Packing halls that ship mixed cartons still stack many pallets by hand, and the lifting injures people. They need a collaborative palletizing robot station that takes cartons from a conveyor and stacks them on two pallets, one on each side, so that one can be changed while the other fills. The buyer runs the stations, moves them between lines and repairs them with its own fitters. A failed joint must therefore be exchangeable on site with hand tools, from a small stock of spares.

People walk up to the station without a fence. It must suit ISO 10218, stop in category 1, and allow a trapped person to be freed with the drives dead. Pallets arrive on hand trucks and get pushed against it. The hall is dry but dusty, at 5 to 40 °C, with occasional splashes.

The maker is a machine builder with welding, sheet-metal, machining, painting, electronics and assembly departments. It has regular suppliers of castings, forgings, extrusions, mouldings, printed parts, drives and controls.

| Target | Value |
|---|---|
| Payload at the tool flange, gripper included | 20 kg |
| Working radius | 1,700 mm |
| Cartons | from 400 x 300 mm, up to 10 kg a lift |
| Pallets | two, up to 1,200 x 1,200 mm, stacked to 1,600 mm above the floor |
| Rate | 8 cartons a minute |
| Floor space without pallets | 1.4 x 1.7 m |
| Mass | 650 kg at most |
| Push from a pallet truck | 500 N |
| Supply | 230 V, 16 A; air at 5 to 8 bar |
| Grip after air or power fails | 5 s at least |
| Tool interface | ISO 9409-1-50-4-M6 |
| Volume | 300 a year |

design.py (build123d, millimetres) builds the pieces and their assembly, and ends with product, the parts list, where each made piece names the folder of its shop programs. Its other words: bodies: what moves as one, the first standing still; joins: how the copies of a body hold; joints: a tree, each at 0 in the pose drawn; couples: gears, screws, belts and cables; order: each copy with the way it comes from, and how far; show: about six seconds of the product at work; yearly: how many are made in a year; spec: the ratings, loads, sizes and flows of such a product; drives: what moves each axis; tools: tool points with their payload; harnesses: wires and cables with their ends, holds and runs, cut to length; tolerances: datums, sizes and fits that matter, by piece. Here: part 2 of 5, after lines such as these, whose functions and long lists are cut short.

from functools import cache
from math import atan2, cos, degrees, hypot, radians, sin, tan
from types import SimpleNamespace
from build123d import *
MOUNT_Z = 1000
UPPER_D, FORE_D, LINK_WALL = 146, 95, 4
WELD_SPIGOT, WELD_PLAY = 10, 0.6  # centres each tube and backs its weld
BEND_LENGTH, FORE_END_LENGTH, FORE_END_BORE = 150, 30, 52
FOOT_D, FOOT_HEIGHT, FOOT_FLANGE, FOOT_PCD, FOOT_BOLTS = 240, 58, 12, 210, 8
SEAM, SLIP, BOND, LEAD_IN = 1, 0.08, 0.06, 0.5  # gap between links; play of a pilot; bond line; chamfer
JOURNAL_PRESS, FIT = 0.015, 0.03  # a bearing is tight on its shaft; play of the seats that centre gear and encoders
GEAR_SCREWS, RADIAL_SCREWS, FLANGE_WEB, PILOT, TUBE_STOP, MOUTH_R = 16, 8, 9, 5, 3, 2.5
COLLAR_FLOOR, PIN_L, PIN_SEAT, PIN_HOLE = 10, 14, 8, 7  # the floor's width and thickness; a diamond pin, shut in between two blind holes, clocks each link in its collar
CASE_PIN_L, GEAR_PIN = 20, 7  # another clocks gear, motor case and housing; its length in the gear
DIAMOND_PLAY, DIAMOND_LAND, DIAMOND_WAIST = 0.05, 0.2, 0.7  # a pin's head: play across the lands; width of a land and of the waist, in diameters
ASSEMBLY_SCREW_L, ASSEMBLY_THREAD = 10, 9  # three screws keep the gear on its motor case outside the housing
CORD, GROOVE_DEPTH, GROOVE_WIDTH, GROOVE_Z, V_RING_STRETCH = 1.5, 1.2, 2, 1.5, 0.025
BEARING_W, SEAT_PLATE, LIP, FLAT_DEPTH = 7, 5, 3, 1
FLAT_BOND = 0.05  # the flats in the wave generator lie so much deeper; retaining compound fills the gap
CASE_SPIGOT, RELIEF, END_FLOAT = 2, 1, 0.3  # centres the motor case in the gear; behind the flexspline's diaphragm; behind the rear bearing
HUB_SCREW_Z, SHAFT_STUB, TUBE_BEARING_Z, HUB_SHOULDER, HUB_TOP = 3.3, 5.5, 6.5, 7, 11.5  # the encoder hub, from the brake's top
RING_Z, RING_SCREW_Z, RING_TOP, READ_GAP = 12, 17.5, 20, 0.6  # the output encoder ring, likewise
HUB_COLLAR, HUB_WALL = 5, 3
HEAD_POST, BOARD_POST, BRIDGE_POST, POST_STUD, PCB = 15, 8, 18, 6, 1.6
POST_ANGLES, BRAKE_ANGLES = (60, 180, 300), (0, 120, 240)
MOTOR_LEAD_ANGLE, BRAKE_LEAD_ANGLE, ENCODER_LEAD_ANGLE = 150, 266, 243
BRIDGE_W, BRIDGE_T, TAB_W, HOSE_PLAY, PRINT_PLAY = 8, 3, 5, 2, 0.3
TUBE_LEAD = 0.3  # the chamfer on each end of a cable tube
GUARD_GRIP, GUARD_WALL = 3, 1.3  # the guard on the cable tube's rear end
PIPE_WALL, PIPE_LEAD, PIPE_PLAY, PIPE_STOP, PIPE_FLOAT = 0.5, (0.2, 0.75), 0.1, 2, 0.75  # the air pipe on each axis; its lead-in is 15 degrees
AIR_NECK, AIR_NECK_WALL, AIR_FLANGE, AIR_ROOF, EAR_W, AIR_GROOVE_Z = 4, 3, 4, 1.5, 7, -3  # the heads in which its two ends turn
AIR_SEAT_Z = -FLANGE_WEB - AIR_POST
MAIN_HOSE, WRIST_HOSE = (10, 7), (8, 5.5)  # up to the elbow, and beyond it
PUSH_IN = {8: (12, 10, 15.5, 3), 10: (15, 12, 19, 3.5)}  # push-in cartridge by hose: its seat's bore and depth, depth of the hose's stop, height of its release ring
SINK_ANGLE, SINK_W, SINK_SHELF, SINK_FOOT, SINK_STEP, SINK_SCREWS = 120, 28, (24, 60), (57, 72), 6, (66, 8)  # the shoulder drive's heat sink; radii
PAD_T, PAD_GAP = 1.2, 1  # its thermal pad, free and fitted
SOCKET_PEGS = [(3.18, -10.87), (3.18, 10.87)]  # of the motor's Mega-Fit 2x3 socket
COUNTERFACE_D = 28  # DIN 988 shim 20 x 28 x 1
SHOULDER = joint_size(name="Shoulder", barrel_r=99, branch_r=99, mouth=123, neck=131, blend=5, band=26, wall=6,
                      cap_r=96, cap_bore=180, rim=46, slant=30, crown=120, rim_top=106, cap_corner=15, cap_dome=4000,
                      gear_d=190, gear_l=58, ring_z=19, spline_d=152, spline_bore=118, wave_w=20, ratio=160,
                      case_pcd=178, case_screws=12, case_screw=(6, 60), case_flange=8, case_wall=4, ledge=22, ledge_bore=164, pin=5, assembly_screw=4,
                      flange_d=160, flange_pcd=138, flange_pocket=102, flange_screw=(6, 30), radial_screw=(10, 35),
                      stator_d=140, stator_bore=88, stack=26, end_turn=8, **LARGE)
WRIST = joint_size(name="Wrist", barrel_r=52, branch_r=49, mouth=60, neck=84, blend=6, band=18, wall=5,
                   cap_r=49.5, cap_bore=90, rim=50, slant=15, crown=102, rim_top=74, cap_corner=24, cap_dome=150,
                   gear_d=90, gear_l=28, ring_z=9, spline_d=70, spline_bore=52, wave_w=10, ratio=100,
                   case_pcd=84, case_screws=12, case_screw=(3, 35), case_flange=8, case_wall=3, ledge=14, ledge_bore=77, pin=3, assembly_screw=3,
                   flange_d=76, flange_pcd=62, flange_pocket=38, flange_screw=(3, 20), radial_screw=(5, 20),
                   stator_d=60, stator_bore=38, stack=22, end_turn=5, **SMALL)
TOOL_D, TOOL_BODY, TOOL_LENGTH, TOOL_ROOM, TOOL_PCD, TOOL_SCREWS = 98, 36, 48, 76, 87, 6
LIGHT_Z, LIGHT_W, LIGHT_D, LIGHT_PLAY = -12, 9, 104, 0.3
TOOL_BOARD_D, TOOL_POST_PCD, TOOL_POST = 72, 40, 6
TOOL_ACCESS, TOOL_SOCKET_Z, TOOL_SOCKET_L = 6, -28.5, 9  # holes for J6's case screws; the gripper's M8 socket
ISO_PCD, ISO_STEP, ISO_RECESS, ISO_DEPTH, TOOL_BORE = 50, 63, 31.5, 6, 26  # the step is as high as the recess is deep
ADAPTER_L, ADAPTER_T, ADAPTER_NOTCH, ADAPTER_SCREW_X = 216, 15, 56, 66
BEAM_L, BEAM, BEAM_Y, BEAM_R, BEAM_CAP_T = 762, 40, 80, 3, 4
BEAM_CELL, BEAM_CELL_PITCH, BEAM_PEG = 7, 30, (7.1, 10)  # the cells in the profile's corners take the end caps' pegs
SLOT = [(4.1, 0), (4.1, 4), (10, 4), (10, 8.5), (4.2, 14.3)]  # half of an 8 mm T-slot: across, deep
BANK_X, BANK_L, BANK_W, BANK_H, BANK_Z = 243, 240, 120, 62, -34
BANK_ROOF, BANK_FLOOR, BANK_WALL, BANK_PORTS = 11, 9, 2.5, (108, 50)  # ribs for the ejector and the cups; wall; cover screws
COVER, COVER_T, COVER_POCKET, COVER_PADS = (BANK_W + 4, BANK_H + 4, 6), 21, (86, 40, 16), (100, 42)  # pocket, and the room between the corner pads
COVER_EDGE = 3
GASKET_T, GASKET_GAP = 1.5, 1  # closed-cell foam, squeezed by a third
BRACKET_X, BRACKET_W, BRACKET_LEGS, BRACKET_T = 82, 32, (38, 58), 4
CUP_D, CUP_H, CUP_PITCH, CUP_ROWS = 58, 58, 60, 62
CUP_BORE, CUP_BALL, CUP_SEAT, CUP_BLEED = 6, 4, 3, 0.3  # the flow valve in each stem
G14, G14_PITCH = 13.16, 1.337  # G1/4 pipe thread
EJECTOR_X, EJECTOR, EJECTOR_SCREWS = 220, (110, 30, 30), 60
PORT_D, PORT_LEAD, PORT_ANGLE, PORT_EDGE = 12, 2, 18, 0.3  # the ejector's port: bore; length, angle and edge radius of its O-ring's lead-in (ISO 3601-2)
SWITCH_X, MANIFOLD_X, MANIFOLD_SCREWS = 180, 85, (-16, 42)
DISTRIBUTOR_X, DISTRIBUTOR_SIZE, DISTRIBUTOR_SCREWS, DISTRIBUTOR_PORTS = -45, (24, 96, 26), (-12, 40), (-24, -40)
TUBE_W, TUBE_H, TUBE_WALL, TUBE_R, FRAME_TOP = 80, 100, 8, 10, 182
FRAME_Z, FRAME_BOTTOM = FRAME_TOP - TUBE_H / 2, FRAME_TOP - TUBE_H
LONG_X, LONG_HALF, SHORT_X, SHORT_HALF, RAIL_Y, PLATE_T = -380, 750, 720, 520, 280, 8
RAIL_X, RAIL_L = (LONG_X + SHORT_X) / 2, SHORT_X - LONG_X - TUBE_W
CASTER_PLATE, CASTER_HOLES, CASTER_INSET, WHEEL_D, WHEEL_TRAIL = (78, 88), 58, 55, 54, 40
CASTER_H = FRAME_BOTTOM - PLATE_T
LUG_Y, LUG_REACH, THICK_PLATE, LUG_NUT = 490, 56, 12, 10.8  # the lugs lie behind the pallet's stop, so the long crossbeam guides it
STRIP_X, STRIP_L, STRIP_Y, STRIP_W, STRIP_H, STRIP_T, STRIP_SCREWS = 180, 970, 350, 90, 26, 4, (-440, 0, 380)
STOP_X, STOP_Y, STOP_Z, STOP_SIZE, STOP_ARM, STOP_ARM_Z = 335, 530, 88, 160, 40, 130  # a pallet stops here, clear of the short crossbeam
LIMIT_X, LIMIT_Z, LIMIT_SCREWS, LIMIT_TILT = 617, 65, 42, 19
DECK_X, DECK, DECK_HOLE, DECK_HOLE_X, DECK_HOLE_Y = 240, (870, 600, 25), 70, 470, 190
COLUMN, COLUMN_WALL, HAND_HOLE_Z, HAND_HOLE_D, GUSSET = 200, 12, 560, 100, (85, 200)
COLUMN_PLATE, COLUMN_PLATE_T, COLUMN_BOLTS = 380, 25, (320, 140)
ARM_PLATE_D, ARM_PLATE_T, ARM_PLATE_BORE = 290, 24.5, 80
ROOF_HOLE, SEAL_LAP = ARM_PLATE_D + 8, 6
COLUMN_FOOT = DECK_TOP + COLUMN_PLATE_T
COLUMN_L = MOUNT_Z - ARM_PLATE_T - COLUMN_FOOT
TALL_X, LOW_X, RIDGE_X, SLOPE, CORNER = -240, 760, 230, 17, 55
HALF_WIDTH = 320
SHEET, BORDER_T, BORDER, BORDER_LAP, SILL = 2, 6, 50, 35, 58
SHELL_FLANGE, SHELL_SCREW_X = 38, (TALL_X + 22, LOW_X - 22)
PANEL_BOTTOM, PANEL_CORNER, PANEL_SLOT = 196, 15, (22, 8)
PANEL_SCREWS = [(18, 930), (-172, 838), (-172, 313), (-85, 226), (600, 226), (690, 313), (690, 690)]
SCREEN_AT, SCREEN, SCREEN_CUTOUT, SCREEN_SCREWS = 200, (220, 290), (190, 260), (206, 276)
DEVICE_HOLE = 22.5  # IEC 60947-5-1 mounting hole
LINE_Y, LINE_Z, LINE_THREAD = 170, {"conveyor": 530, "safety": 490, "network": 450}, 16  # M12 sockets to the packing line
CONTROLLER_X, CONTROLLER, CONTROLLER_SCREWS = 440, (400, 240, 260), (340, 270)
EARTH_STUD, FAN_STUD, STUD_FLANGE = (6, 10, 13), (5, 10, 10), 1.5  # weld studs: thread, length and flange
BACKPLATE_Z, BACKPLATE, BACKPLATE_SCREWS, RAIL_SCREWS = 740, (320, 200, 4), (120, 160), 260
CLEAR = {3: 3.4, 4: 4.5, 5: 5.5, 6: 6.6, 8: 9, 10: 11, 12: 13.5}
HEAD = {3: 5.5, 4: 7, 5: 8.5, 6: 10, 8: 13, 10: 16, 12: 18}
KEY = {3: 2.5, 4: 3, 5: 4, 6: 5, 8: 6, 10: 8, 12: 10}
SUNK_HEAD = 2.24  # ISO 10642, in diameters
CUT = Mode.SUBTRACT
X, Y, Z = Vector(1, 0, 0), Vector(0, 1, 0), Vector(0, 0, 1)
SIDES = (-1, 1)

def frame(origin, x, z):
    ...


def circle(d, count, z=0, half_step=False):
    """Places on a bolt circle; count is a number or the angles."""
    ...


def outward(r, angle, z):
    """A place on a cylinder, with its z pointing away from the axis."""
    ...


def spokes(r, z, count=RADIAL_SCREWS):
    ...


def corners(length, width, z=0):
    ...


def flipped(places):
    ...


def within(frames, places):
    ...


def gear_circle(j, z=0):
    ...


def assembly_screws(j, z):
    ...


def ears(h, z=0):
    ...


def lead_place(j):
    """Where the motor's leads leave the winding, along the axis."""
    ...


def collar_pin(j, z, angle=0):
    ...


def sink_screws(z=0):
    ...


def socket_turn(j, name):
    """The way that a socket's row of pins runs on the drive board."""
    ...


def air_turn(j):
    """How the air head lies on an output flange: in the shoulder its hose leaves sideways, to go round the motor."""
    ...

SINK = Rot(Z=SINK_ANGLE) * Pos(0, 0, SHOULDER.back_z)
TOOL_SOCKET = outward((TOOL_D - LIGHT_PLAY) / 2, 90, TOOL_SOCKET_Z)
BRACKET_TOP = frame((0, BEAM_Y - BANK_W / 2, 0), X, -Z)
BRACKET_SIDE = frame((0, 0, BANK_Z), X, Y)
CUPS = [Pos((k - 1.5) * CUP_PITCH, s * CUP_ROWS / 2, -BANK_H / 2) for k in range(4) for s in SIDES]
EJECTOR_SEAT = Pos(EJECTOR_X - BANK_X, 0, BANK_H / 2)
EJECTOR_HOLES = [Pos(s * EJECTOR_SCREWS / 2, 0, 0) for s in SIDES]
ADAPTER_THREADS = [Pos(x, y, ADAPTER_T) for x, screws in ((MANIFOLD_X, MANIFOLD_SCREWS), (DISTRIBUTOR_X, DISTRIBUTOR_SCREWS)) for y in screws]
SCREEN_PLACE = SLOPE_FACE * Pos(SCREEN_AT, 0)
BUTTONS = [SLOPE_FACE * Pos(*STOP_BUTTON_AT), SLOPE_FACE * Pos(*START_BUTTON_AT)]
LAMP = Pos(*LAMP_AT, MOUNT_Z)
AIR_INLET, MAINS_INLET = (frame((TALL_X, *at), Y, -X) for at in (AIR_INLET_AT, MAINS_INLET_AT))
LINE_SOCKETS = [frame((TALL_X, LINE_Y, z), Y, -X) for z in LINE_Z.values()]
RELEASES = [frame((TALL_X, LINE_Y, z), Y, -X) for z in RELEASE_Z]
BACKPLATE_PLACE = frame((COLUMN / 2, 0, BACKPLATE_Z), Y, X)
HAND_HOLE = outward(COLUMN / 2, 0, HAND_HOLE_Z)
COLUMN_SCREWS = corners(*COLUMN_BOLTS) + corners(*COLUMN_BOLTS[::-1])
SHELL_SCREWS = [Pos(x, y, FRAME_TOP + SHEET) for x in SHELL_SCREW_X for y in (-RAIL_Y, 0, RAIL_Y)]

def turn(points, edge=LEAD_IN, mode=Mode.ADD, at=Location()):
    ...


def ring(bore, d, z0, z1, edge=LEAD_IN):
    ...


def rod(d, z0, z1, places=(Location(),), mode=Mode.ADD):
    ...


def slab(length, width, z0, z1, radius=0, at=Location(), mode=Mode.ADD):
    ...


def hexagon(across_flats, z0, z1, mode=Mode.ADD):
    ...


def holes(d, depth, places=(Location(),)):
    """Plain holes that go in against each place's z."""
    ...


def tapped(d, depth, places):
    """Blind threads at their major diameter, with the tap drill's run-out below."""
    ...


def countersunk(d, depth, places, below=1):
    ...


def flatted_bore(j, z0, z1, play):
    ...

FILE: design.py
def make_forearm_end():
    j, spigot, end = WRIST, (FORE_D - WELD_PLAY) / 2 - LINK_WALL, FORE_END_LENGTH + WELD_SPIGOT
    r = j.pilot_r
    with BuildPart() as piece:
        turn([(FORE_END_BORE / 2, 1 - j.collar), (r, 1 - j.collar), (r, 0), (FORE_D / 2, 0), (FORE_D / 2, FORE_END_LENGTH), (spigot, FORE_END_LENGTH),
              (spigot, end), (spigot - 4, end), (spigot - 4, 8), (FORE_END_BORE / 2, 2)])
        holes(j.radial_screw[0], r - FORE_END_BORE / 2 + 1, spokes(r, -j.band / 2))
        holes(j.pin, PIN_SEAT, flipped(collar_pin(j, 1 - j.collar, 180)))
    return piece.part


# ======== Joint cartridge: made pieces
def lead_notch(j, inset=0):
    with BuildSketch(Plane(lead_place(j))) as notch:
        SlotCenterPoint((j.lead_w, 0), (0, 0), j.lead_w + 2 - 2 * inset)
    return notch.sketch


def make_motor_case(j):
    """The stator's leads go in ahead of it, and come straight out through a notch in the back."""
    stator, bearing, out = j.stator_d / 2, (j.bearing_d + FIT) / 2, (j.gear_d - SLIP) / 2
    spigot, recess, stop, lip = (j.spigot_d - FIT) / 2, j.gear_l + SEAT_PLATE, j.stack_z + j.stack, j.back_z - LIP + END_FLOAT
    with BuildPart() as case:
        turn([(j.seat_d / 2, j.gear_l - CASE_SPIGOT), (spigot, j.gear_l - CASE_SPIGOT), (spigot, j.gear_l),
              (out, j.gear_l), (out, j.ledge_z), (j.case_d / 2, j.ledge_z), (j.case_d / 2, j.back_z), (bearing - 1.5, j.back_z),
              (bearing - 1.5, lip), (bearing, lip), (bearing, j.wall_z), (stator - 1, j.wall_z), (stator - 1, stop), (stator, stop),
              (stator, recess), (j.seat_d / 2, recess)])
        holes(CLEAR[j.case_screw[0]], j.case_flange, circle(j.case_pcd, j.case_screws, j.ledge_z, True))
        holes(j.brake_screw[0], j.back_z - j.wall_z, circle(j.post_pcd, BRAKE_ANGLES, j.back_z))
        extrude(lead_notch(j), j.back_z - j.lead_z, mode=CUT)
        holes(CLEAR[j.assembly_screw], j.case_flange, assembly_screws(j, j.ledge_z))
        holes(HEAD[j.assembly_screw] + 0.5, j.assembly_screw + 0.5, assembly_screws(j, j.ledge_z))
        holes(j.pin, j.case_flange, circle(j.case_pcd, 1, j.ledge_z))
        if j is SHOULDER:
            holes(4, j.back_z - j.wall_z, within([SINK], sink_screws()))
    return case.part


def make_bearing_seat(j):
    r, bearing, out, top = j.bearing_d / 2, (j.bearing_d + FIT) / 2, (j.seat_d - FIT) / 2, j.gear_l + SEAT_PLATE
    with BuildPart() as seat:
        turn([(r, j.seal_z), (r + 4, j.seal_z), (r + 4, j.gear_l + RELIEF), (out, j.gear_l + RELIEF), (out, top), (bearing, top), (bearing, j.bearing_z), (r - 1.5, j.bearing_z),
              (r - 1.5, j.bearing_z - LIP), (r, j.bearing_z - LIP)])
    return seat.part


def shaft_flats(j):
    """From, to and distance from the axis of the flats that drive the wave generator and the brake disc."""
    flat = j.hub_d / 2 - FLAT_DEPTH
    return (j.shaft_z, j.wave_z + j.wave_w, flat - FLAT_BOND), (j.back_z, j.shaft_end, flat)


def make_shaft(j, grinding_stock=0):
    hub, r, rotor, front = j.hub_d / 2 + grinding_stock, (j.journal + JOURNAL_PRESS) / 2 + grinding_stock, j.journal / 2 + 1.5, j.bearing_z + BEARING_W
    with BuildPart() as shaft:
        turn([(j.shaft_bore / 2, j.shaft_z), (hub, j.shaft_z), (hub, j.wave_z + j.wave_w), (r, j.wave_z + j.wave_w), (r, front), (rotor, front),
              (rotor, front + 2), (rotor + 2, front + 2), (rotor + 2, j.stack_z), (rotor, j.stack_z), (rotor, j.wall_z), (r, j.wall_z), (r, j.back_z),
              (hub, j.back_z), (hub, j.shaft_end), (j.shaft_bore / 2, j.shaft_end)], 0.3 + grinding_stock / 2)
        for z0, z1, flat in shaft_flats(j):
            for side in SIDES:
                slab(10, j.hub_d, z0, z1, at=Pos(side * (flat + 5), 0), mode=CUT)
    return shaft.part


def gear_pilot(j):
    """The side of an output flange that enters the circular spline: pilot, the seats of V-ring and cable tube, and a round mouth for the wires."""
    r, tube, bore = (j.spline_bore - SLIP) / 2, (j.tube_d + FIT) / 2, j.tube_bore / 2
    floor, stop = j.wave_z - j.v_ring[1], TUBE_STOP - FLANGE_WEB
    return [(r, 0), (r, PILOT), (bore + 8, PILOT), (bore + 8, floor), (tube, floor), (tube, stop), (bore, stop, 0.3), (bore, -FLANGE_WEB, MOUTH_R)]


def o_ring_groove(j):
    r = j.spline_bore / 2
    turn([(r - GROOVE_DEPTH, GROOVE_Z), (r, GROOVE_Z), (r, GROOVE_Z + GROOVE_WIDTH), (r - GROOVE_DEPTH, GROOVE_Z + GROOVE_WIDTH)], 0, CUT)


def air_post_places(j):
    return within([air_turn(j)], ears(j.air, FLANGE_WEB))


def make_output_flange(j):
    r, d = j.pilot_r, j.flange_screw[0]
    screws = flipped(gear_circle(j, -j.band))
    with BuildPart() as flange:
        turn([(j.flange_pocket / 2, -FLANGE_WEB), (j.flange_pocket / 2, -j.band), (r, -j.band), (r, 0), *gear_pilot(j)])
        o_ring_groove(j)
        holes(CLEAR[d], j.band, screws)
        holes(HEAD[d] + 1, d + 1, screws)
        holes(j.pin, PIN_SEAT, flipped(collar_pin(j, -j.band)))
        tapped(j.radial_screw[0], j.radial_thread, spokes(r, -SEAM - j.band / 2))
        tapped(3, POST_STUD + 0.5, air_post_places(j))
    return flange.part


def make_cable_tube(j):
    """Its square end is held on the flange's stop while the bond cures, which sets it in line with its rear bearing."""
    bore, r, start, end = j.tube_bore / 2, j.tube_d / 2, TUBE_STOP - FLANGE_WEB, j.tube_end
    with BuildPart() as tube:
        turn([(bore, start), (r - TUBE_LEAD, start), (r, start + TUBE_LEAD), (r, end - TUBE_LEAD), (r - TUBE_LEAD, end), (bore, end)], 0)
    return tube.part


def make_encoder_hub(j):
    """Seats on the shaft's end, with a set screw on its flat; it carries the motor's encoder ring and the cable tube's rear bearing."""
    shaft, bearing = (j.hub_d + FIT) / 2, (j.tube_bearing[0] + FIT) / 2
    out, spigot = j.hub_d / 2 + HUB_COLLAR, (j.hub_d - FIT) / 2 + HUB_WALL
    with BuildPart() as hub:
        turn([(shaft, 0.5), (out, 0.5), (out, HUB_SHOULDER), (spigot, HUB_SHOULDER), (spigot, HUB_TOP), (bearing, HUB_TOP), (bearing, TUBE_BEARING_Z),
              (bearing - 1, TUBE_BEARING_Z), (bearing - 1, SHAFT_STUB), (shaft, SHAFT_STUB)], 0.3)
        holes(3, HUB_COLLAR + 1, [outward(out, 180, HUB_SCREW_Z)])
    return hub.part


def heat_sink_section():
    """A foot on the motor case, and a shelf that reaches over the read head to lie under the drive's transistors."""
    (nose, heel), (inner, outer), top = SINK_SHELF, SINK_FOOT, SHOULDER.sink_h
    return [(inner, 0), (outer, 0), (outer, top - SINK_STEP), (heel, top - SINK_STEP), (heel, top), (nose, top), (nose, top - 5),
            (inner - 4, top - 5), (inner - 4, top - 12), (inner, top - 16)]


def make_heat_sink():
    with BuildPart() as sink:
        with BuildSketch(Plane.XZ):
            Polygon(*heat_sink_section(), align=None)
        extrude(amount=SINK_W / 2, both=True)
        rod(CLEAR[4], 0, SHOULDER.sink_h, sink_screws(), CUT)
    return sink.part


def bridge_bow(j):
    first, _, last = (post.position for post in circle(j.post_pcd, POST_ANGLES))
    return Edge.make_three_point_arc(last, (j.bridge_x, 0), first)


def make_wire_bridge(j):
    """Stands on three posts above the drive board and carries the air elbow; the branch's wires are tied to its bow, and the tube's to its tab or its leg."""
    posts, (tab_r, tab_angle) = circle(j.post_pcd, POST_ANGLES), j.tab
    with BuildPart() as bridge:
        with BuildSketch():
            SlotArc(bridge_bow(j), BRIDGE_W)
            with Locations(posts[1]):
                Circle(BRIDGE_W / 2)
                Rectangle(j.post_pcd / 2 + j.bridge_x, TAB_W, align=(Align.MIN, Align.CENTER))
            for ear in ears(j.air):
                SlotCenterPoint(ear.position / 2, ear.position, EAR_W + 2)
            if tab_angle not in POST_ANGLES:
                Rectangle(tab_r + TAB_W, TAB_W, rotation=tab_angle, align=(Align.MIN, Align.CENTER))
                with PolarLocations(tab_r + TAB_W + 1, 1, tab_angle):
                    SlotOverall(TAB_W + 4, 3, rotation=90)
            Circle(j.air.width / 2 + 2)
            if j.air.dip:  # a raked elbow's hose passes through a notch in the bow
                Rectangle(j.bridge_x, j.air.width, align=(Align.MIN, Align.CENTER))
                with Locations((j.bridge_x + BRIDGE_W / 2, 0)):
                    Circle(j.air.hose / 2 + HOSE_PLAY, mode=CUT)
        extrude(amount=BRIDGE_T)
        holes(j.air.neck_d + 0.3, BRIDGE_T, flipped([Location()]))
        holes(CLEAR[3], BRIDGE_T, flipped(posts))
        holes(3, BRIDGE_T, flipped(ears(j.air)))
    return bridge.part


def pipe_outline(j):
    """The air pipe's ground outside, as (radius, z)."""
    r, (drop, lead), reach = j.air.pipe / 2, PIPE_LEAD, PIPE_STOP - PIPE_FLOAT
    start, end = AIR_SEAT_Z - reach, j.air_z + reach
    return [(r - drop, start), (r, start + lead), (r, end - lead), (r - drop, end)]


def make_air_pipe(j):
    """Floats between the stops of its two heads, which are screwed down; the air presses on both its ends alike."""
    outside, bore = pipe_outline(j), j.air.way_d / 2
    with BuildPart() as pipe:
        turn([(bore, outside[0][1]), *outside, (bore, outside[-1][1])], 0)
    return pipe.part


def head_outline(h, with_ears=False, grown=0):
    """The outline of a head's body, or of the flange that joins it to its two screws."""
    back, (left, right) = (h.width - EAR_W) / 2, (tuple(ear.position)[:2] for ear in ears(h))
    front = (h.port * Pos(-h.width / 2, 0)).position.X - EAR_W / 2 if h.angled else back
    rear, nose = [(-back, back), (-back, -back)], [(front, -back), (front, back)]
    with BuildSketch() as outline:
        Polygon(*([left, *rear, right] + nose * (front > left[0]) if with_ears else rear + nose), align=None)
        offset(amount=EAR_W / 2 + grown)
    return outline.sketch


def make_air_head(h):
    """An O-ring in its neck seals on the turning pipe, and a push-in cartridge takes the hose."""
    with BuildPart() as head:
        extrude(head_outline(h, with_ears=True), AIR_FLANGE)
        extrude(head_outline(h), h.height)
        if h.dip:
            split(bisect_by=Plane(h.port), keep=Keep.BOTTOM)
            split(bisect_by=Plane(h.port * Pos(-h.width / 2, 0) * Rot(Y=-90)), keep=Keep.BOTTOM)  # a bevel clears the cap
        rod(h.neck_d, -AIR_NECK, 0)
        holes(CLEAR[3], AIR_FLANGE, ears(h, AIR_FLANGE))
        rod(h.pipe + PIPE_PLAY, -AIR_NECK, h.stop, mode=CUT)
        rod(h.pipe + 2 * GROOVE_DEPTH, AIR_GROOVE_Z, AIR_GROOVE_Z + GROOVE_WIDTH, mode=CUT)
        holes(h.seat_d, h.seat_l, [h.port])
        holes(h.hose + 0.2, h.hose_l, [h.port])
        holes(h.way_d, h.way_l, [h.port])
        if h.angled:
            rod(h.way_d, 0, h.way_top, mode=CUT)
    return head.part


def make_tube_guard(j):
    """Rounds the cable tube's rear end for the wires; it grips the outside, and leaves the bore whole."""
    bore, r = j.tube_bore / 2, (j.tube_d + PRINT_PLAY) / 2
    with BuildPart() as guard:
        turn([(r, -GUARD_GRIP), (r + GUARD_WALL, -GUARD_GRIP), (r + GUARD_WALL, MOUTH_R, 0.4), (bore, MOUTH_R, 2), (bore, 0), (r, 0)], 0)
    return guard.part


def make_drive_board(j):
    with BuildPart() as board:
        ring(j.tube_d + 2, j.board_d, 0, PCB, 0)
        slab(40, j.board_d, 0, PCB, at=Pos(j.board_flat + 20, 0), mode=CUT)
        holes(3.2, PCB, circle(j.post_pcd, POST_ANGLES, PCB))
        if j is not WRIST:
            r, angle = j.plugs["motor"]
            holes(3, PCB, within(circle(2 * r, (angle,), PCB), [Rot(Z=socket_turn(j, "motor") - 90) * Pos(*peg) for peg in SOCKET_PEGS]))
    return board.part


# ======== Joint cartridge: bought units
def roller_track(j, r):
    """The crossed rollers' vee between the gear's two rings."""
    middle = (j.ring_z + j.gear_l - 3) / 2
    return [(r, middle - 3), (r + 3, middle), (r, middle + 3)]


def make_flexspline(j):
    """The hat-shaped flexspline, with the outer ring of the crossed-roller bearing and the recess that centres the motor."""
    cup, bore, out = j.spline_bore / 2 - 0.2, j.spline_d / 2 + 0.05, (j.gear_d - SLIP) / 2
    diaphragm = j.gear_l - CASE_SPIGOT - RELIEF
    with BuildPart() as gear:
        turn([(bore, j.ring_z), (out, j.ring_z), (out, j.gear_l), (j.spigot_d / 2, j.gear_l), (j.spigot_d / 2, diaphragm), (cup - 1, diaphragm),
              (cup - 1, j.wave_z), (cup, j.wave_z), (cup, diaphragm - 1), (bore, diaphragm - 1), *roller_track(j, bore)[::-1]], 0)
        holes(CLEAR[j.case_screw[0]], j.gear_l, circle(j.case_pcd, j.case_screws, j.gear_l, True))
        holes(j.assembly_screw, ASSEMBLY_THREAD, assembly_screws(j, j.gear_l))
        holes(j.pin, GEAR_PIN + 1, circle(j.case_pcd, 1, j.gear_l))
    return gear.part


def make_circular_spline(j):
    r, top = j.spline_d / 2, j.gear_l - CASE_SPIGOT - RELIEF - 2
    with BuildPart() as gear:
        turn([(j.spline_bore / 2, 0), (r, 0), *roller_track(j, r), (r, top), (j.spline_bore / 2, top)])
        holes(j.flange_screw[0], 2.5 * j.flange_screw[0], flipped(gear_circle(j)))
    return gear.part


def make_wave_generator(j):
    r, hub, z0, z1 = j.spline_bore / 2 - 1.25, j.hub_d / 2 + 4, j.wave_z, j.wave_z + j.wave_w
    with BuildPart() as wave:
        turn([(0, z0), (r, z0), (r, z1), (0.72 * r, z1), (0.72 * r, z1 - j.wave_w / 2), (hub, z1 - j.wave_w / 2), (hub, z1), (hub - 3.5, z1), (hub - 4.5, z1 - 1), (0, z1 - 1)], 0)
        flatted_bore(j, z0, z1, FIT)
        if j.counterface:
            rod(COUNTERFACE_D + BOND, z0, j.shaft_z, mode=CUT)
    return wave.part


def make_counterface():
    """A hardened shim over the wrist shaft's end and its flats, on which the V-ring's lip runs."""
    with BuildPart() as shim:
        ring(WRIST.shaft_bore, COUNTERFACE_D, 0, WRIST.counterface, 0)
    return shim.part


def make_stator(j):
    bore, out, z0, z1 = j.stator_bore / 2, (j.stator_d - BOND) / 2, j.stack_z, j.stack_z + j.stack
    with BuildPart() as stator:
        ring(2 * bore, 2 * out, z0, z1)
        ring(2 * bore + 3, 2 * out - 4, z0 - j.end_turn, z1 + j.end_turn, 1)
    return stator.part


def make_rotor(j):
    with BuildPart() as rotor:
        ring(j.journal + 3 + BOND, j.stator_bore - 1, j.stack_z, j.stack_z + j.stack)
    return rotor.part


def make_ball_race(bore, d, width, outer):
    between = bore + min(3.8, (d - bore) / 2)
    with BuildPart() as piece:
        if outer:
            ring(between + 0.1, d, 0, width, 0.3)
        else:
            ring(bore, between, 0, width, 0.3)
    return piece.part


def make_bearing_ring(j, outer):
    return make_ball_race(j.journal, j.bearing_d, BEARING_W, outer)


def make_tube_bearing_ring(j, outer):
    return make_ball_race(j.tube_d, *j.tube_bearing, outer)


def make_lip_seal(j):
    r, out, w = j.journal / 2 - 0.2, j.bearing_d / 2 + 0.1, j.seal_w
    with BuildPart() as seal:
        turn([(out - 1.5, 0), (out, 0), (out, w), (r + 1, w), (r, 1.5), (r + 0.8, 0.5), (r + 2, 0.5), (r + 2, w - 1.5), (out - 1.5, w - 1.5)])
    return seal.part


def make_v_ring(j):
    """Sits on the cable tube; its lip runs on the shaft's end, and keeps the gear's grease from brake and encoders."""
    r, (section, width) = (1 - V_RING_STRETCH) * j.tube_d / 2, j.v_ring
    with BuildPart() as seal:
        turn([(r, -width), (r + section, -width), (r + section, -width / 2), (r + 1.2, -width / 2), (r + section, -0.4), (r + section - 0.6, 0.3), (r, -width / 2)], 0)
    return seal.part


def make_o_ring(bore):
    with BuildPart() as seal:
        Torus(bore / 2 - GROOVE_DEPTH + CORD / 2, CORD / 2)
    return seal.part


def make_brake(j):
    disc, bore = j.post_pcd / 2 - 4, j.hub_d / 2 + 4
    with BuildPart() as brake:
        turn([(bore, 0), (j.brake_d / 2, 0), (j.brake_d / 2, j.brake_h), (bore, j.brake_h), (bore, 5.1), (disc, 5.1), (disc, 1.9), (bore, 1.9)], 0)
        holes(CLEAR[j.brake_screw[0]], j.brake_h, circle(j.post_pcd, BRAKE_ANGLES, j.brake_h))
        holes(3, POST_STUD + 2, circle(j.post_pcd, POST_ANGLES, j.brake_h))
    return brake.part


def make_brake_disc(j):
    """Slides on the shaft's flats, so that the armature clamps it on both faces."""
    with BuildPart() as disc:
        rod(j.post_pcd - 9, 2, 5)
        rod(j.hub_d + 7, 1, 9)
        flatted_bore(j, 0, 9, SLIP)
    return disc.part


def make_motor_ring(j):
    hub, inner, out, top = j.hub_d / 2 + HUB_WALL, j.inner_ring_d / 2 + 0.5, j.outer_ring_d / 2, HEAD_POST - READ_GAP
    with BuildPart() as piece:
        turn([(hub, HUB_SHOULDER), (out, HUB_SHOULDER), (out, top), (inner, top), (inner, HUB_TOP), (hub, HUB_TOP)], 0)
    return piece.part


def make_output_ring(j):
    """Its nose rests on the tube bearing's inner ring, which sets the gap to the read head; a set screw holds it, threadlocked and set to only 0.15 Nm on the thin tube."""
    r, out, top, seat = j.tube_d / 2, j.inner_ring_d / 2, HEAD_POST - READ_GAP, TUBE_BEARING_Z + j.tube_bearing[1]
    with BuildPart() as piece:
        turn([(r + FIT / 2, seat), (r + 1.2, seat), (r + 1.2, RING_Z), (out, RING_Z), (out, top), (r + HUB_WALL, top), (r + HUB_WALL, RING_TOP), (r + FIT / 2, RING_TOP)], 0)
        holes(3, HUB_WALL + 1, [outward(r + HUB_WALL, 0, RING_SCREW_Z)])
    return piece.part


def make_read_head(j):
    with BuildPart() as head:
        ring(j.tube_d + 2 * HUB_WALL + 2, j.head_d, 0, PCB, 0)
        holes(3.2, PCB, circle(j.post_pcd, POST_ANGLES, PCB))
        slab(5, 10, PCB, PCB + 3, at=Rot(Z=ENCODER_LEAD_ANGLE) * Pos(j.head_d / 2 - 3, 0))
        for angle in (0, 120):
            slab(5, 5, PCB, PCB + 1, at=Rot(Z=angle) * Pos(j.inner_ring_d / 2, 0))
    return head.part


def make_grommet(bore, length=4):
    r = (bore - BOND) / 2
    with BuildPart() as grommet:
        turn([(r - 0.8, -length), (r, -length), (r, 0), (r + 2, 0), (r + 2, 1.5), (r - 0.8, 1.5, 1.2)], 0)
    return grommet.part


def make_pipe_seal(pipe):
    with BuildPart() as seal:
        Torus((pipe + CORD) / 2, CORD / 2)
    return seal.part


def make_push_in(hose):
    """Collet, seal and release ring in a barbed sleeve, which is pressed into the head's port; it is drawn with the hose's end in it."""
    (d, depth, _, height), bore = PUSH_IN[hose], dict((MAIN_HOSE, WRIST_HOSE))[hose] / 2
    with BuildPart() as cartridge:
        turn([(bore, -depth), ((d + BOND) / 2, -depth), ((d + BOND) / 2, 0), (hose / 2 + 1, 0), (hose / 2 + 1, height - 1.2), (d / 2, height - 1.2), (d / 2, height), (bore, height)], 0)
    return cartridge.part


def make_thermal_pad():
    with BuildPart() as pad:
        slab(SINK_SHELF[1] - SINK_SHELF[0] - 2, SINK_W - 2, 0, PAD_T, at=Pos(sum(SINK_SHELF) / 2, 0))
    return pad.part


def post_thread(length):
    return min(length - 0.5, 6)


def make_post(length, round_body=False):
    """Those that moving wires may touch are round."""
    with BuildPart() as post:
        if round_body:
            rod(5, 0, length)
        else:
            hexagon(5, 0, length)
        rod(3, -POST_STUD, 0)
        holes(3, post_thread(length), [Pos(0, 0, length)])
    return post.part


# ======== Standard fasteners
@cache
def make_cap_screw(d, length):
    with BuildPart() as screw:
        turn([(0, -length), (d / 2, -length), (d / 2, 0), (HEAD[d] / 2, 0), (HEAD[d] / 2, 0.9 * d), (HEAD[d] / 2 - 0.1 * d, d), (0, d)], 0)
        hexagon(KEY[d], 0.45 * d, d, CUT)
    return screw.part


@cache
def make_sunk_screw(d, length):
    r = SUNK_HEAD * d / 2
    with BuildPart() as screw:
        turn([(0, -length), (d / 2, -length), (d / 2, d / 2 - r), (r, 0), (0, 0)], 0)
        hexagon(0.6 * d, -0.44 * d, 0, CUT)
    return screw.part


@cache
def make_button_screw(d, length):
    r = {3: 2.85, 4: 3.8, 6: 5.25}[d]
    with BuildPart() as screw:
        turn([(0, -length), (d / 2, -length), (d / 2, 0), (r, 0), (r, 0.08 * d), (0.8 * r, 0.33 * d), (0.42 * r, 0.55 * d), (0, 0.55 * d)], 0)
        hexagon(0.6 * d, 0.2 * d, d, CUT)
    return screw.part


def make_set_screw(d, length):
    with BuildPart() as screw:
        turn([(0, -length), (d / 2, -length), (d / 2, 0), (0, 0)], 0.12 * d)
        hexagon(d / 2, -0.39 * length, 0, CUT)
    return screw.part


def make_dowel(d, length):
    with BuildPart() as dowel:
        turn([(0, 0), (d / 2, 0), (d / 2, length), (0, length)], d / 10)
    return dowel.part


def make_diamond_pin(d, length, seat):
    """Its round shank is pressed into its seat. Its head bears on two lands along y, and is relieved along x, the joint's radius, so that the spigots alone centre."""
    r, land, waist, shank = (d - DIAMOND_PLAY) / 2, DIAMOND_LAND * d / 2, DIAMOND_WAIST * d / 2, seat - LEAD_IN
    with BuildPart() as pin:
        turn([(0, shank - 1), (r, shank - 1), (r, length), (0, length)])
        with BuildSketch(Plane.XY.offset(shank)):
            Polygon((waist, 0), (land, r), (0, d), (-land, r), (-waist, 0), (-land, -r), (0, -d), (land, -r), align=None)
        extrude(amount=length, mode=Mode.INTERSECT)
        turn([(0, 0), (d / 2 - LEAD_IN, 0), (d / 2, LEAD_IN), (d / 2, shank), (0, shank)], 0)
    return pin.part


def make_stud(d, length, flange):
    with BuildPart() as stud:
        rod(flange, 0, STUD_FLANGE)
        rod(d, STUD_FLANGE, STUD_FLANGE + length)
    return stud.part


def make_toothed_washer():
    with BuildPart() as washer:
        ring(6.4, 11, 0, 0.7, 0)
        rod(1.4, 0, 0.7, circle(11, 10, 0, True), CUT)
    return washer.part


def make_nut(d, across_flats, height):
    with BuildPart() as nut:
        hexagon(across_flats, 0, height)
        rod(d, 0, height, mode=CUT)
    return nut.part


# ======== Tool end
def make_tool_body():
    """J6's output flange, deepened into a cup for the tool board."""
    j, r = WRIST, (TOOL_D - LIGHT_PLAY) / 2
    with BuildPart() as body:
        turn([(TOOL_ROOM / 2, -FLANGE_WEB), (TOOL_ROOM / 2, -TOOL_BODY), (r, -TOOL_BODY), (r, LIGHT_Z), (r + 1, LIGHT_Z), (r + 1, -SEAM),
              (j.flange_d / 2, -SEAM), (j.flange_d / 2, 0), *gear_pilot(j)])
        o_ring_groove(j)
        holes(CLEAR[3], FLANGE_WEB, gear_circle(j))
        holes(TOOL_ACCESS, TOOL_BODY, circle(j.case_pcd, j.case_screws, 0, True))
        holes(8, r - TOOL_ROOM / 2 + 1, [TOOL_SOCKET])
        tapped(3, POST_STUD + 1, flipped(circle(TOOL_POST_PCD, POST_ANGLES, -FLANGE_WEB)))
        tapped(4, 11, flipped(circle(TOOL_PCD, TOOL_SCREWS, -TOOL_BODY)))
        holes(5, r - TOOL_ROOM / 2 + 1, spokes(r, LIGHT_Z - LIGHT_W / 2, TOOL_SCREWS))  # lets each lamp shine into the ring
    return body.part


def make_tool_socket():
    """IEC 61076-2-104 M8 socket."""
    with BuildPart() as socket:
        rod(8, -10, TOOL_SOCKET_L)
        hexagon(10, 0, 3)
    return socket.part


def make_light_ring():
    with BuildPart() as light:
        ring(TOOL_D, LIGHT_D, LIGHT_Z - LIGHT_W, LIGHT_Z)
    return light.part


def make_tool_board():
    with BuildPart() as board:
        ring(WRIST.tube_d + 2, TOOL_BOARD_D, 0, PCB, 0)
        holes(3.2, PCB, circle(TOOL_POST_PCD, POST_ANGLES, PCB))
    return board.part

def make_tool_flange():
    """Its rim is turned back and its screws are sunk, so that a tool can also centre on the step's outside."""
    pilot, t = (TOOL_ROOM - SLIP) / 2, TOOL_LENGTH - TOOL_BODY
    with BuildPart() as flange:
        turn([(ISO_RECESS / 2, 0), (ISO_STEP / 2, 0), (ISO_STEP / 2, ISO_DEPTH), (TOOL_D / 2, ISO_DEPTH), (TOOL_D / 2, t), (pilot, t), (pilot, t + 3), (pilot - 3, t + 3), (pilot - 3, t - 2), (TOOL_BORE / 2, t - 2),
              (TOOL_BORE / 2, ISO_DEPTH), (ISO_RECESS / 2, ISO_DEPTH)])
        countersunk(4, t - ISO_DEPTH, flipped(circle(TOOL_PCD, TOOL_SCREWS, ISO_DEPTH)), 0)
        holes(6, t, flipped(circle(ISO_PCD, 4, 0, True) + circle(ISO_PCD, 1)))
    return flange.part


# ======== Gripper
def make_centring_sleeve():
    with BuildPart() as sleeve:
        ring(TOOL_BORE, ISO_RECESS - SLIP, -ISO_DEPTH, ISO_DEPTH - 0.2)
    return sleeve.part


def make_adapter_plate():
    t, width = ADAPTER_T, 2 * BEAM_Y + BEAM
    with BuildPart() as plate:
        with BuildSketch() as outline:
            Rectangle(ADAPTER_L, width)
            with Locations((0, width / 2), (0, -width / 2)):
                Rectangle(ADAPTER_NOTCH, 2 * BEAM, mode=CUT)
            fillet(outline.vertices(), 10)
        extrude(amount=t)
        holes(TOOL_BORE, t, [Pos(0, 0, t)])
        holes(ISO_RECESS, ISO_DEPTH, [Pos(0, 0, t)])
        holes(CLEAR[6], t, circle(ISO_PCD, 4, t, True) + corners(2 * ADAPTER_SCREW_X, 2 * BEAM_Y, t))
        holes(6, 10, circle(ISO_PCD, 1, t))
        holes(4, t, ADAPTER_THREADS)
    return plate.part


def t_slot():
    """A T-slot that opens toward +x at the origin."""
    with BuildSketch() as sketch:
        Polygon(*[(-deep, across) for across, deep in SLOT], *[(-deep, -across) for across, deep in SLOT[::-1]], align=None)
    return sketch.sketch


def beam_section():
    slot = t_slot()
    with BuildSketch(Plane.YZ) as section:
        RectangleRounded(BEAM, BEAM, BEAM_R)
        with PolarLocations(BEAM / 2, 4):
            add(slot, mode=CUT)
        Circle(3.4, mode=CUT)
        with GridLocations(BEAM_CELL_PITCH, BEAM_CELL_PITCH, 2, 2):
            RectangleRounded(BEAM_CELL, BEAM_CELL, 1.5, mode=CUT)
    return section.sketch


def make_beam():
    with BuildPart() as beam:
        extrude(beam_section(), BEAM_L / 2, both=True)
    return beam.part


def make_beam_cap():
    d, length = BEAM_PEG
    with BuildPart() as cap:
        slab(BEAM, BEAM, 0, BEAM_CAP_T, BEAM_R)
        fillet(cap.edges().group_by(Axis.Z)[-1], BEAM_R - 0.2)
        for peg in corners(BEAM_CELL_PITCH, BEAM_CELL_PITCH):
            turn([(0, -length), (d / 2 - 1, -length), (d / 2, 2 - length), (d / 2, 0), (0, 0)], 0, at=peg)
    return cap.part


def bank_section():
    slot = t_slot()
    with BuildSketch() as chamber:
        Rectangle(BANK_W - 2 * BANK_WALL, BANK_H - 2 * BANK_WALL)
        with Locations((0, BANK_H / 2)):
            RectangleRounded(18, 2 * BANK_ROOF, 2, mode=CUT)
        with Locations(*[(s * CUP_ROWS / 2, -BANK_H / 2) for s in SIDES]):
            RectangleRounded(19, 2 * BANK_FLOOR, 2, mode=CUT)
        with GridLocations(BANK_W, 0, 2, 1):
            RectangleRounded(33, 24, 3, mode=CUT)
        with GridLocations(BANK_W, BANK_H, 2, 2):
            RectangleRounded(26, 26, 4, mode=CUT)
    with BuildSketch(Plane.YZ) as section:
        RectangleRounded(BANK_W, BANK_H, 4)
        add(chamber.sketch, mode=CUT)
        with PolarLocations(BANK_W / 2, 2):
            add(slot, mode=CUT)
    return section.sketch


def make_bank_body():
    """The vacuum chamber of one zone."""
    r = PORT_D / 2
    mouth = r + PORT_LEAD * tan(radians(PORT_ANGLE))
    with BuildPart() as bank:
        extrude(bank_section(), BANK_L / 2, both=True)
        holes(G14, BANK_FLOOR, flipped(CUPS))
        turn([(0, 1), (mouth + 1, 1), (mouth + 1, 0), (mouth, 0, PORT_EDGE), (r, -PORT_LEAD, PORT_EDGE), (r, -BANK_ROOF), (0, -BANK_ROOF)], 0, CUT, EJECTOR_SEAT)
        tapped(4, 6.5, within([EJECTOR_SEAT], EJECTOR_HOLES))
        for side in SIDES:
            tapped(4, 11, within([frame((side * BANK_L / 2, 0, 0), Y, X * side)], corners(*BANK_PORTS)))
    return bank.part


def make_bank_cover():
    """Its four corner pads seat on the bank, and set the gasket's squeeze."""
    with BuildPart() as cover:
        slab(*COVER[:2], 0, COVER_T, COVER[2])
        fillet(cover.edges().group_by(Axis.Z)[-1], COVER_EDGE)
        slab(COVER_PADS[0], COVER[1], 0, GASKET_GAP, mode=CUT)
        slab(COVER[0], COVER_PADS[1], 0, GASKET_GAP, mode=CUT)
        slab(*COVER_POCKET[:2], 0, COVER_POCKET[2], 8, mode=CUT)
        holes(CLEAR[4], COVER_T, corners(*BANK_PORTS, COVER_T))
        holes(HEAD[4] + 1, 5, corners(*BANK_PORTS, COVER_T))
    return cover.part


def make_bank_gasket():
    with BuildPart() as gasket:
        slab(COVER_PADS[0] - 0.6, BANK_H + 2, 0, GASKET_T)
        slab(BANK_W + 2, COVER_PADS[1] - 0.6, 0, GASKET_T)
        slab(*COVER_POCKET[:2], 0, GASKET_T, 8, mode=CUT)
    return gasket.part


def make_bank_bracket():
    reach, drop = BRACKET_LEGS
    with BuildPart() as bracket:
        with BuildSketch(Plane.YZ):
            Polygon((0, 0), (0, -drop), (BRACKET_T, -drop), (BRACKET_T, -BRACKET_T), (reach, -BRACKET_T), (reach, 0), align=None)
        extrude(amount=BRACKET_W / 2, both=True)
        rod(CLEAR[6], 0, BRACKET_T, [BRACKET_TOP, BRACKET_SIDE], CUT)
    return bracket.part


@cache
def make_slot_nut():
    """Lies along x under the profile's face at z = 0."""
    half = [(3.9, -1), (3.9, -4), (8, -4), (8, -6.5), (5.5, -9)]
    with BuildPart() as nut:
        with BuildSketch(Plane.YZ):
            Polygon(*[(-y, z) for y, z in half], *half[::-1], align=None)
        extrude(amount=10, both=True)
        holes(6, 9)
    return nut.part


def make_suction_cup():
    """Two and a half bellows on a hollow G1/4 stem. If the cup is left open, the draught lifts a ball off its pin and shuts the stem, but for a bleed."""
    r = CUP_D / 2
    folds = [(12, -20), (r - 1, -28), (r - 12, -35), (r - 1, -42), (r - 12, -49), (r, -CUP_H + 1)]
    with BuildPart() as cup:
        turn([(0, BANK_FLOOR), (G14 / 2, BANK_FLOOR), (G14 / 2, 0), (9, 0), (9, -14), (12, -14), *folds, (r, -CUP_H), (r - 3, -CUP_H),
              *[(x - 4, z) for x, z in folds[-2::-1]], (0, -20)], 0)
        hexagon(22, -8, 0)
        rod(CUP_BORE, -CUP_H, BANK_FLOOR - 2, mode=CUT)
        rod(CUP_SEAT, 0, BANK_FLOOR, mode=CUT)
        rod(CUP_BLEED, 0, BANK_FLOOR, [Pos((CUP_BORE + CUP_BALL) / 4, 0)], CUT)
        rod(1, -CUP_BORE / 2 - 1, CUP_BORE / 2 + 1, [frame((0, 0, 1), X, Y)])
        with Locations(Pos(0, 0, 1.2 + CUP_BALL / 2) * Rot(Y=-90)):
            Sphere(CUP_BALL / 2)
    return cup.part


def make_ejector():
    length, width, height = EJECTOR
    with BuildPart() as ejector:
        slab(length, width, 0, height, 3)
        rod(11.9, -BANK_ROOF, 0)
        rod(22, 0, 45, [frame((length / 2, 0, height / 2), Y, X)])
        turn([(6 - GROOVE_DEPTH, -4), (6, -4), (6, -4 - GROOVE_WIDTH), (6 - GROOVE_DEPTH, -4 - GROOVE_WIDTH)], 0, CUT)
        rod(7.5, -BANK_ROOF, height / 2, mode=CUT)
        rod(4, 8 - length, 45, [frame((length / 2, 0, height / 2 - 3), Y, X)], CUT)
        rod(CLEAR[4], 0, height, EJECTOR_HOLES, CUT)
    return ejector.part


def make_vacuum_switch(with_display):
    with BuildPart() as switch:
        if with_display:
            slab(33, 30, 0, 12, 2)
            slab(26, 24, 12, 16)
            slab(31, 30, 16, 43, 3)
        else:
            slab(30, 30, 0, 27, 3)
            rod(14, 0, 3, [frame((0, -15, 13), X, -Y)])
        rod(CLEAR[6], 0, 50, mode=CUT)
        rod(11, 8, 50, mode=CUT)
    return switch.part


def make_manifold():
    with BuildPart() as manifold:
        slab(24, 72, -32, 0, 2, Pos(0, sum(MANIFOLD_SCREWS) / 2))
        holes(CLEAR[4], 32, [Pos(0, y) for y in MANIFOLD_SCREWS])
    return manifold.part


def make_distributor():
    length, width, height = DISTRIBUTOR_SIZE
    with BuildPart() as box:
        slab(length, width, -height, 0, 2)
        holes(CLEAR[4], height, [Pos(0, y) for y in DISTRIBUTOR_SCREWS])
    return box.part


# ======== Frame
def box_tube(width, height, wall, radius, length):
    slab(width, height, -length / 2, length / 2, radius)
    slab(width - 2 * wall, height - 2 * wall, -length / 2, length / 2, radius - wall, mode=CUT)


def tube_face(along, side, across=0):
    """A place on the top (side 1) or bottom of a frame tube, which lies along its own z."""
    return frame((across, side * TUBE_H / 2, along), X, Y * side)


RAIL_HOLES = [tube_face(SHELL_SCREW_X[0] - RAIL_X, 1)] + [tube_face(STRIP_X + x - RAIL_X, -1) for x in STRIP_SCREWS]
CROSSBEAM_HOLES = [tube_face(y, 1, SHELL_SCREW_X[1] - SHORT_X) for y in (-RAIL_Y, 0, RAIL_Y)]


def make_frame_tube(length, threads=()):
    with BuildPart() as tube:
        box_tube(TUBE_W, TUBE_H, TUBE_WALL, TUBE_R, length)
        if threads:
            holes(8, TUBE_WALL, threads)
    return tube.part


OUTRIGGER_HOLES = within([Pos(0, 12)], corners(48, 48, PLATE_T))


def make_end_plate(for_outrigger):
    with BuildPart() as plate:
        slab(TUBE_W, TUBE_H, 0, PLATE_T, TUBE_R)
        if for_outrigger:
            holes(10, PLATE_T, OUTRIGGER_HOLES)
    return plate.part


def make_caster_plate():
    with BuildPart() as plate:
        slab(*CASTER_PLATE, 0, PLATE_T, 6)
        holes(6, PLATE_T, corners(CASTER_HOLES, CASTER_HOLES, PLATE_T))
    return plate.part


def make_anchor_lug():
    """Its screw takes a floor bracket, where the site has one."""
    with BuildPart() as lug:
        slab(70, 44, 0, THICK_PLATE, 6, Pos(-17, 0))
        holes(12, THICK_PLATE, [Pos(0, 0, THICK_PLATE)])
    return lug.part


WHEEL = frame((-WHEEL_TRAIL, 0, WHEEL_D / 2 - CASTER_H), X, Y)
PAD = Pos(16, 0)


def make_caster_mount():
    with BuildPart() as mount:
        slab(73, 73, -5, 0, 6)
        rod(58, -9, -5)
        rod(16, -13, -9)
        holes(CLEAR[6], 5, corners(CASTER_HOLES, CASTER_HOLES))
    return mount.part


def make_caster_body():
    """The fork, with its riveted axle and a window for the thumbwheel."""
    with BuildPart() as body:
        ring(16.1, 58, -13, -9, 0)
        with BuildSketch(Plane.XZ) as side:
            Polygon((-26, -13), (-50, -36), (-50, -56), (-20, -63), (34, -63), (34, -30), (24, -13), align=None)
            fillet(side.vertices(), 5)
        extrude(amount=21, both=True)
        rod(WHEEL_D + 4, -13, 13, [WHEEL], CUT)
        rod(8, -13, 13, [WHEEL])
        rod(13, 21, 23, [WHEEL, *flipped([WHEEL])])
        slab(56, 60, -57, -42, at=Pos(20, 0), mode=CUT)
        rod(12.1, -63, -18, [PAD], CUT)
    return body.part


def make_caster_thumbwheel():
    """The fluted nut that sets the pad."""
    with BuildPart() as wheel:
        ring(12.1, 44, -57, -42, 0)
        rod(6, -57, -42, circle(46, 12, 0, True), CUT)
    return wheel.part


def make_caster_wheel():
    with BuildPart() as wheel:
        turn([(4, -12.5), (WHEEL_D / 2, -12.5, 4), (WHEEL_D / 2, 12.5, 4), (4, 12.5)], 0)
    return wheel.part


def make_caster_pad():
    """Spindle and rubber pad."""
    with BuildPart() as pad:
        rod(12, -CASTER_H, -24)
        rod(40, -CASTER_H, -68)
    return pad.part


def strip_holes():
    """Both patterns stand at both ends, so that one sensor rail serves either side."""
    top = [Pos(x, STRIP_Y - RAIL_Y) for x in sorted({s * x for x in STRIP_SCREWS for s in SIDES})]
    front = [frame((a * (LIMIT_X - STRIP_X) + b * LIMIT_SCREWS / 2, 0, LIMIT_Z - FRAME_BOTTOM), X, -Y) for a in SIDES for b in SIDES]
    return top, front


def make_sensor_rail():
    t, (top, front) = STRIP_T, strip_holes()
    with BuildPart() as rail:
        with BuildSketch(Plane.YZ) as section:
            Polygon((0, 0), (0, -STRIP_H), (t, -STRIP_H), (t, -t), (STRIP_W, -t), (STRIP_W, 0), align=None)
            fillet(section.vertices().sort_by_distance((0, 0, 0))[0], 2 * t)
            fillet(section.vertices().sort_by_distance((t, -t, 0))[0], t)
        extrude(amount=STRIP_L / 2, both=True)
        holes(CLEAR[8], t, top)
        holes(4, t, front)
    return rail.part


def make_sensor_arm():
    with BuildPart() as arm:
        box_tube(STOP_ARM, STOP_ARM, 3, 5, STOP_Y - THICK_PLATE - HALF_WIDTH)
    return arm.part


def make_sensor_plate():
    """The pallet's stop; the sensor lies below its face."""
    with BuildPart() as plate:
        slab(STOP_SIZE, STOP_SIZE, 0, THICK_PLATE, 22)
        turn([(0, 0), (9, 0), (9, THICK_PLATE - 4), (13, THICK_PLATE), (0, THICK_PLATE)], 0, CUT)
    return plate.part


def make_pallet_sensor():
    """With its lock nut."""
    with BuildPart() as sensor:
        rod(18, -50, -1.5)
        hexagon(24, -THICK_PLATE - 4, -THICK_PLATE)
    return sensor.part


def make_pallet_switch():
    """Its head looks up over the fork opening, at the edge of a seated pallet's deck."""
    with BuildPart() as switch:
        slab(54, 22, 0, 6, 3, Pos(0, 2))
        slab(32, 52, 0, 24, 4, Pos(0, 6))
        rod(10, -3, 6, [Pos(0, 14, 24) * Rot(X=-LIMIT_TILT)])
        rod(CLEAR[4], 0, 6, [Pos(s * LIMIT_SCREWS / 2, 0) for s in SIDES], CUT)
    return switch.part


DECK_THREADS = within([Pos(CONTROLLER_X - DECK_X, 0)], corners(*CONTROLLER_SCREWS, DECK[2]))
DECK_COLUMN_THREADS = within([Pos(-DECK_X, 0, DECK[2])], COLUMN_SCREWS)


def make_deck():
    """The cabinet's floor, two thread diameters thick for the column's bolts; it ties the three rails together."""
    with BuildPart() as deck:
        slab(*DECK[:2], 0, DECK[2], 20)
        rod(DECK_HOLE, 0, DECK[2], [Pos(DECK_HOLE_X - DECK_X, s * DECK_HOLE_Y) for s in SIDES], CUT)
        tapped(6, 14, DECK_THREADS)
        holes(12, DECK[2], DECK_COLUMN_THREADS)
    return deck.part


COLUMN_PLACE = Pos(0, 0, COLUMN_FOOT + COLUMN_L / 2)
COLUMN_THREADS = within([COLUMN_PLACE.inverse() * BACKPLATE_PLACE], corners(*BACKPLATE_SCREWS))


def make_column():
    with BuildPart() as column:
        box_tube(COLUMN, COLUMN, COLUMN_WALL, 2 * COLUMN_WALL, COLUMN_L)
        holes(HAND_HOLE_D, COLUMN_WALL, [COLUMN_PLACE.inverse() * HAND_HOLE])
        holes(6, COLUMN_WALL, COLUMN_THREADS)
    return column.part


def make_column_plate():
    with BuildPart() as plate:
        slab(COLUMN_PLATE, COLUMN_PLATE, 0, COLUMN_PLATE_T, 30)
        rod(CLEAR[12], 0, COLUMN_PLATE_T, COLUMN_SCREWS, CUT)
    return plate.part


def make_gusset():
    reach, height = GUSSET
    with BuildPart() as gusset:
        with BuildSketch():
            Polygon((15, 0), (reach, 0), (reach, 15), (15, height), (0, height), (0, 15), align=None)
        extrude(amount=PLATE_T)
    return gusset.part


def make_arm_plate():
    with BuildPart() as plate:
        ring(ARM_PLATE_BORE, ARM_PLATE_D, 0, ARM_PLATE_T, 0)
        tapped(10, 16, circle(FOOT_PCD, FOOT_BOLTS, ARM_PLATE_T, True))
        holes(8, 16, circle(FOOT_PCD, 2, ARM_PLATE_T))
    return plate.part


# ======== Cabinet
def cabinet_corners(inset, bottom):
    """The side view's corners, from the foot of the low end over the roof to the foot of the tall end."""
    ridge, roof, low = RIDGE_X - inset * tan(radians(SLOPE / 2)), MOUNT_Z - inset, LOW_X - inset
    return [(low, bottom), (low, roof - (low - ridge) * tan(radians(SLOPE))), (ridge, roof), (TALL_X + inset, roof), (TALL_X + inset, bottom)]


def cabinet_outline(inset, bottom, radius, foot_radius):
    points = cabinet_corners(inset, bottom)
    with BuildSketch() as sketch:
        Polygon(*points, align=None)
        fillet([v for v in sketch.vertices() if v.Y > bottom + 1], radius)
        fillet([v for v in sketch.vertices() if v.Y < bottom + 1], foot_radius)
    return sketch.sketch


def make_shell():
    """Both end walls and the roof, from one sheet."""
    outside = cabinet_outline(0, FRAME_TOP, CORNER, 2 * SHEET)
    inside = cabinet_outline(SHEET, FRAME_TOP + SHEET, CORNER - SHEET, SHEET)
    with BuildPart() as shell:
        with BuildSketch(Plane.XZ):
            add(outside)
            add(inside, mode=CUT)
            with Locations(((TALL_X + LOW_X) / 2, FRAME_TOP)):
                Rectangle(LOW_X - TALL_X - 2 * SHELL_FLANGE, 4 * SHEET, mode=CUT)
        extrude(amount=HALF_WIDTH - BORDER_T, both=True)
        holes(ROOF_HOLE, SHEET, [Pos(0, 0, MOUNT_Z)])
        holes(DEVICE_HOLE, SHEET, [*BUTTONS, *RELEASES, LAMP, MAINS_INLET])
        holes(14.5, SHEET, [AIR_INLET])
        holes(LINE_THREAD + 0.5, SHEET, LINE_SOCKETS)
        holes(CLEAR[8], SHEET, SHELL_SCREWS)
        slab(*SCREEN_CUTOUT, -SHEET, 0, 3, SCREEN_PLACE, CUT)
        holes(CLEAR[4], SHEET, within([SCREEN_PLACE], corners(*SCREEN_SCREWS)))
    return shell.part


def make_border():
    with BuildPart() as border:
        extrude(cabinet_outline(0, FRAME_TOP, CORNER, 2 * SHEET), BORDER_T)
        extrude(cabinet_outline(BORDER + BORDER_LAP, FRAME_TOP + SILL, PANEL_CORNER, PANEL_CORNER), BORDER_T, mode=CUT)
        holes(6, BORDER_T, [Pos(*at, BORDER_T) for at in PANEL_SCREWS])
    return border.part
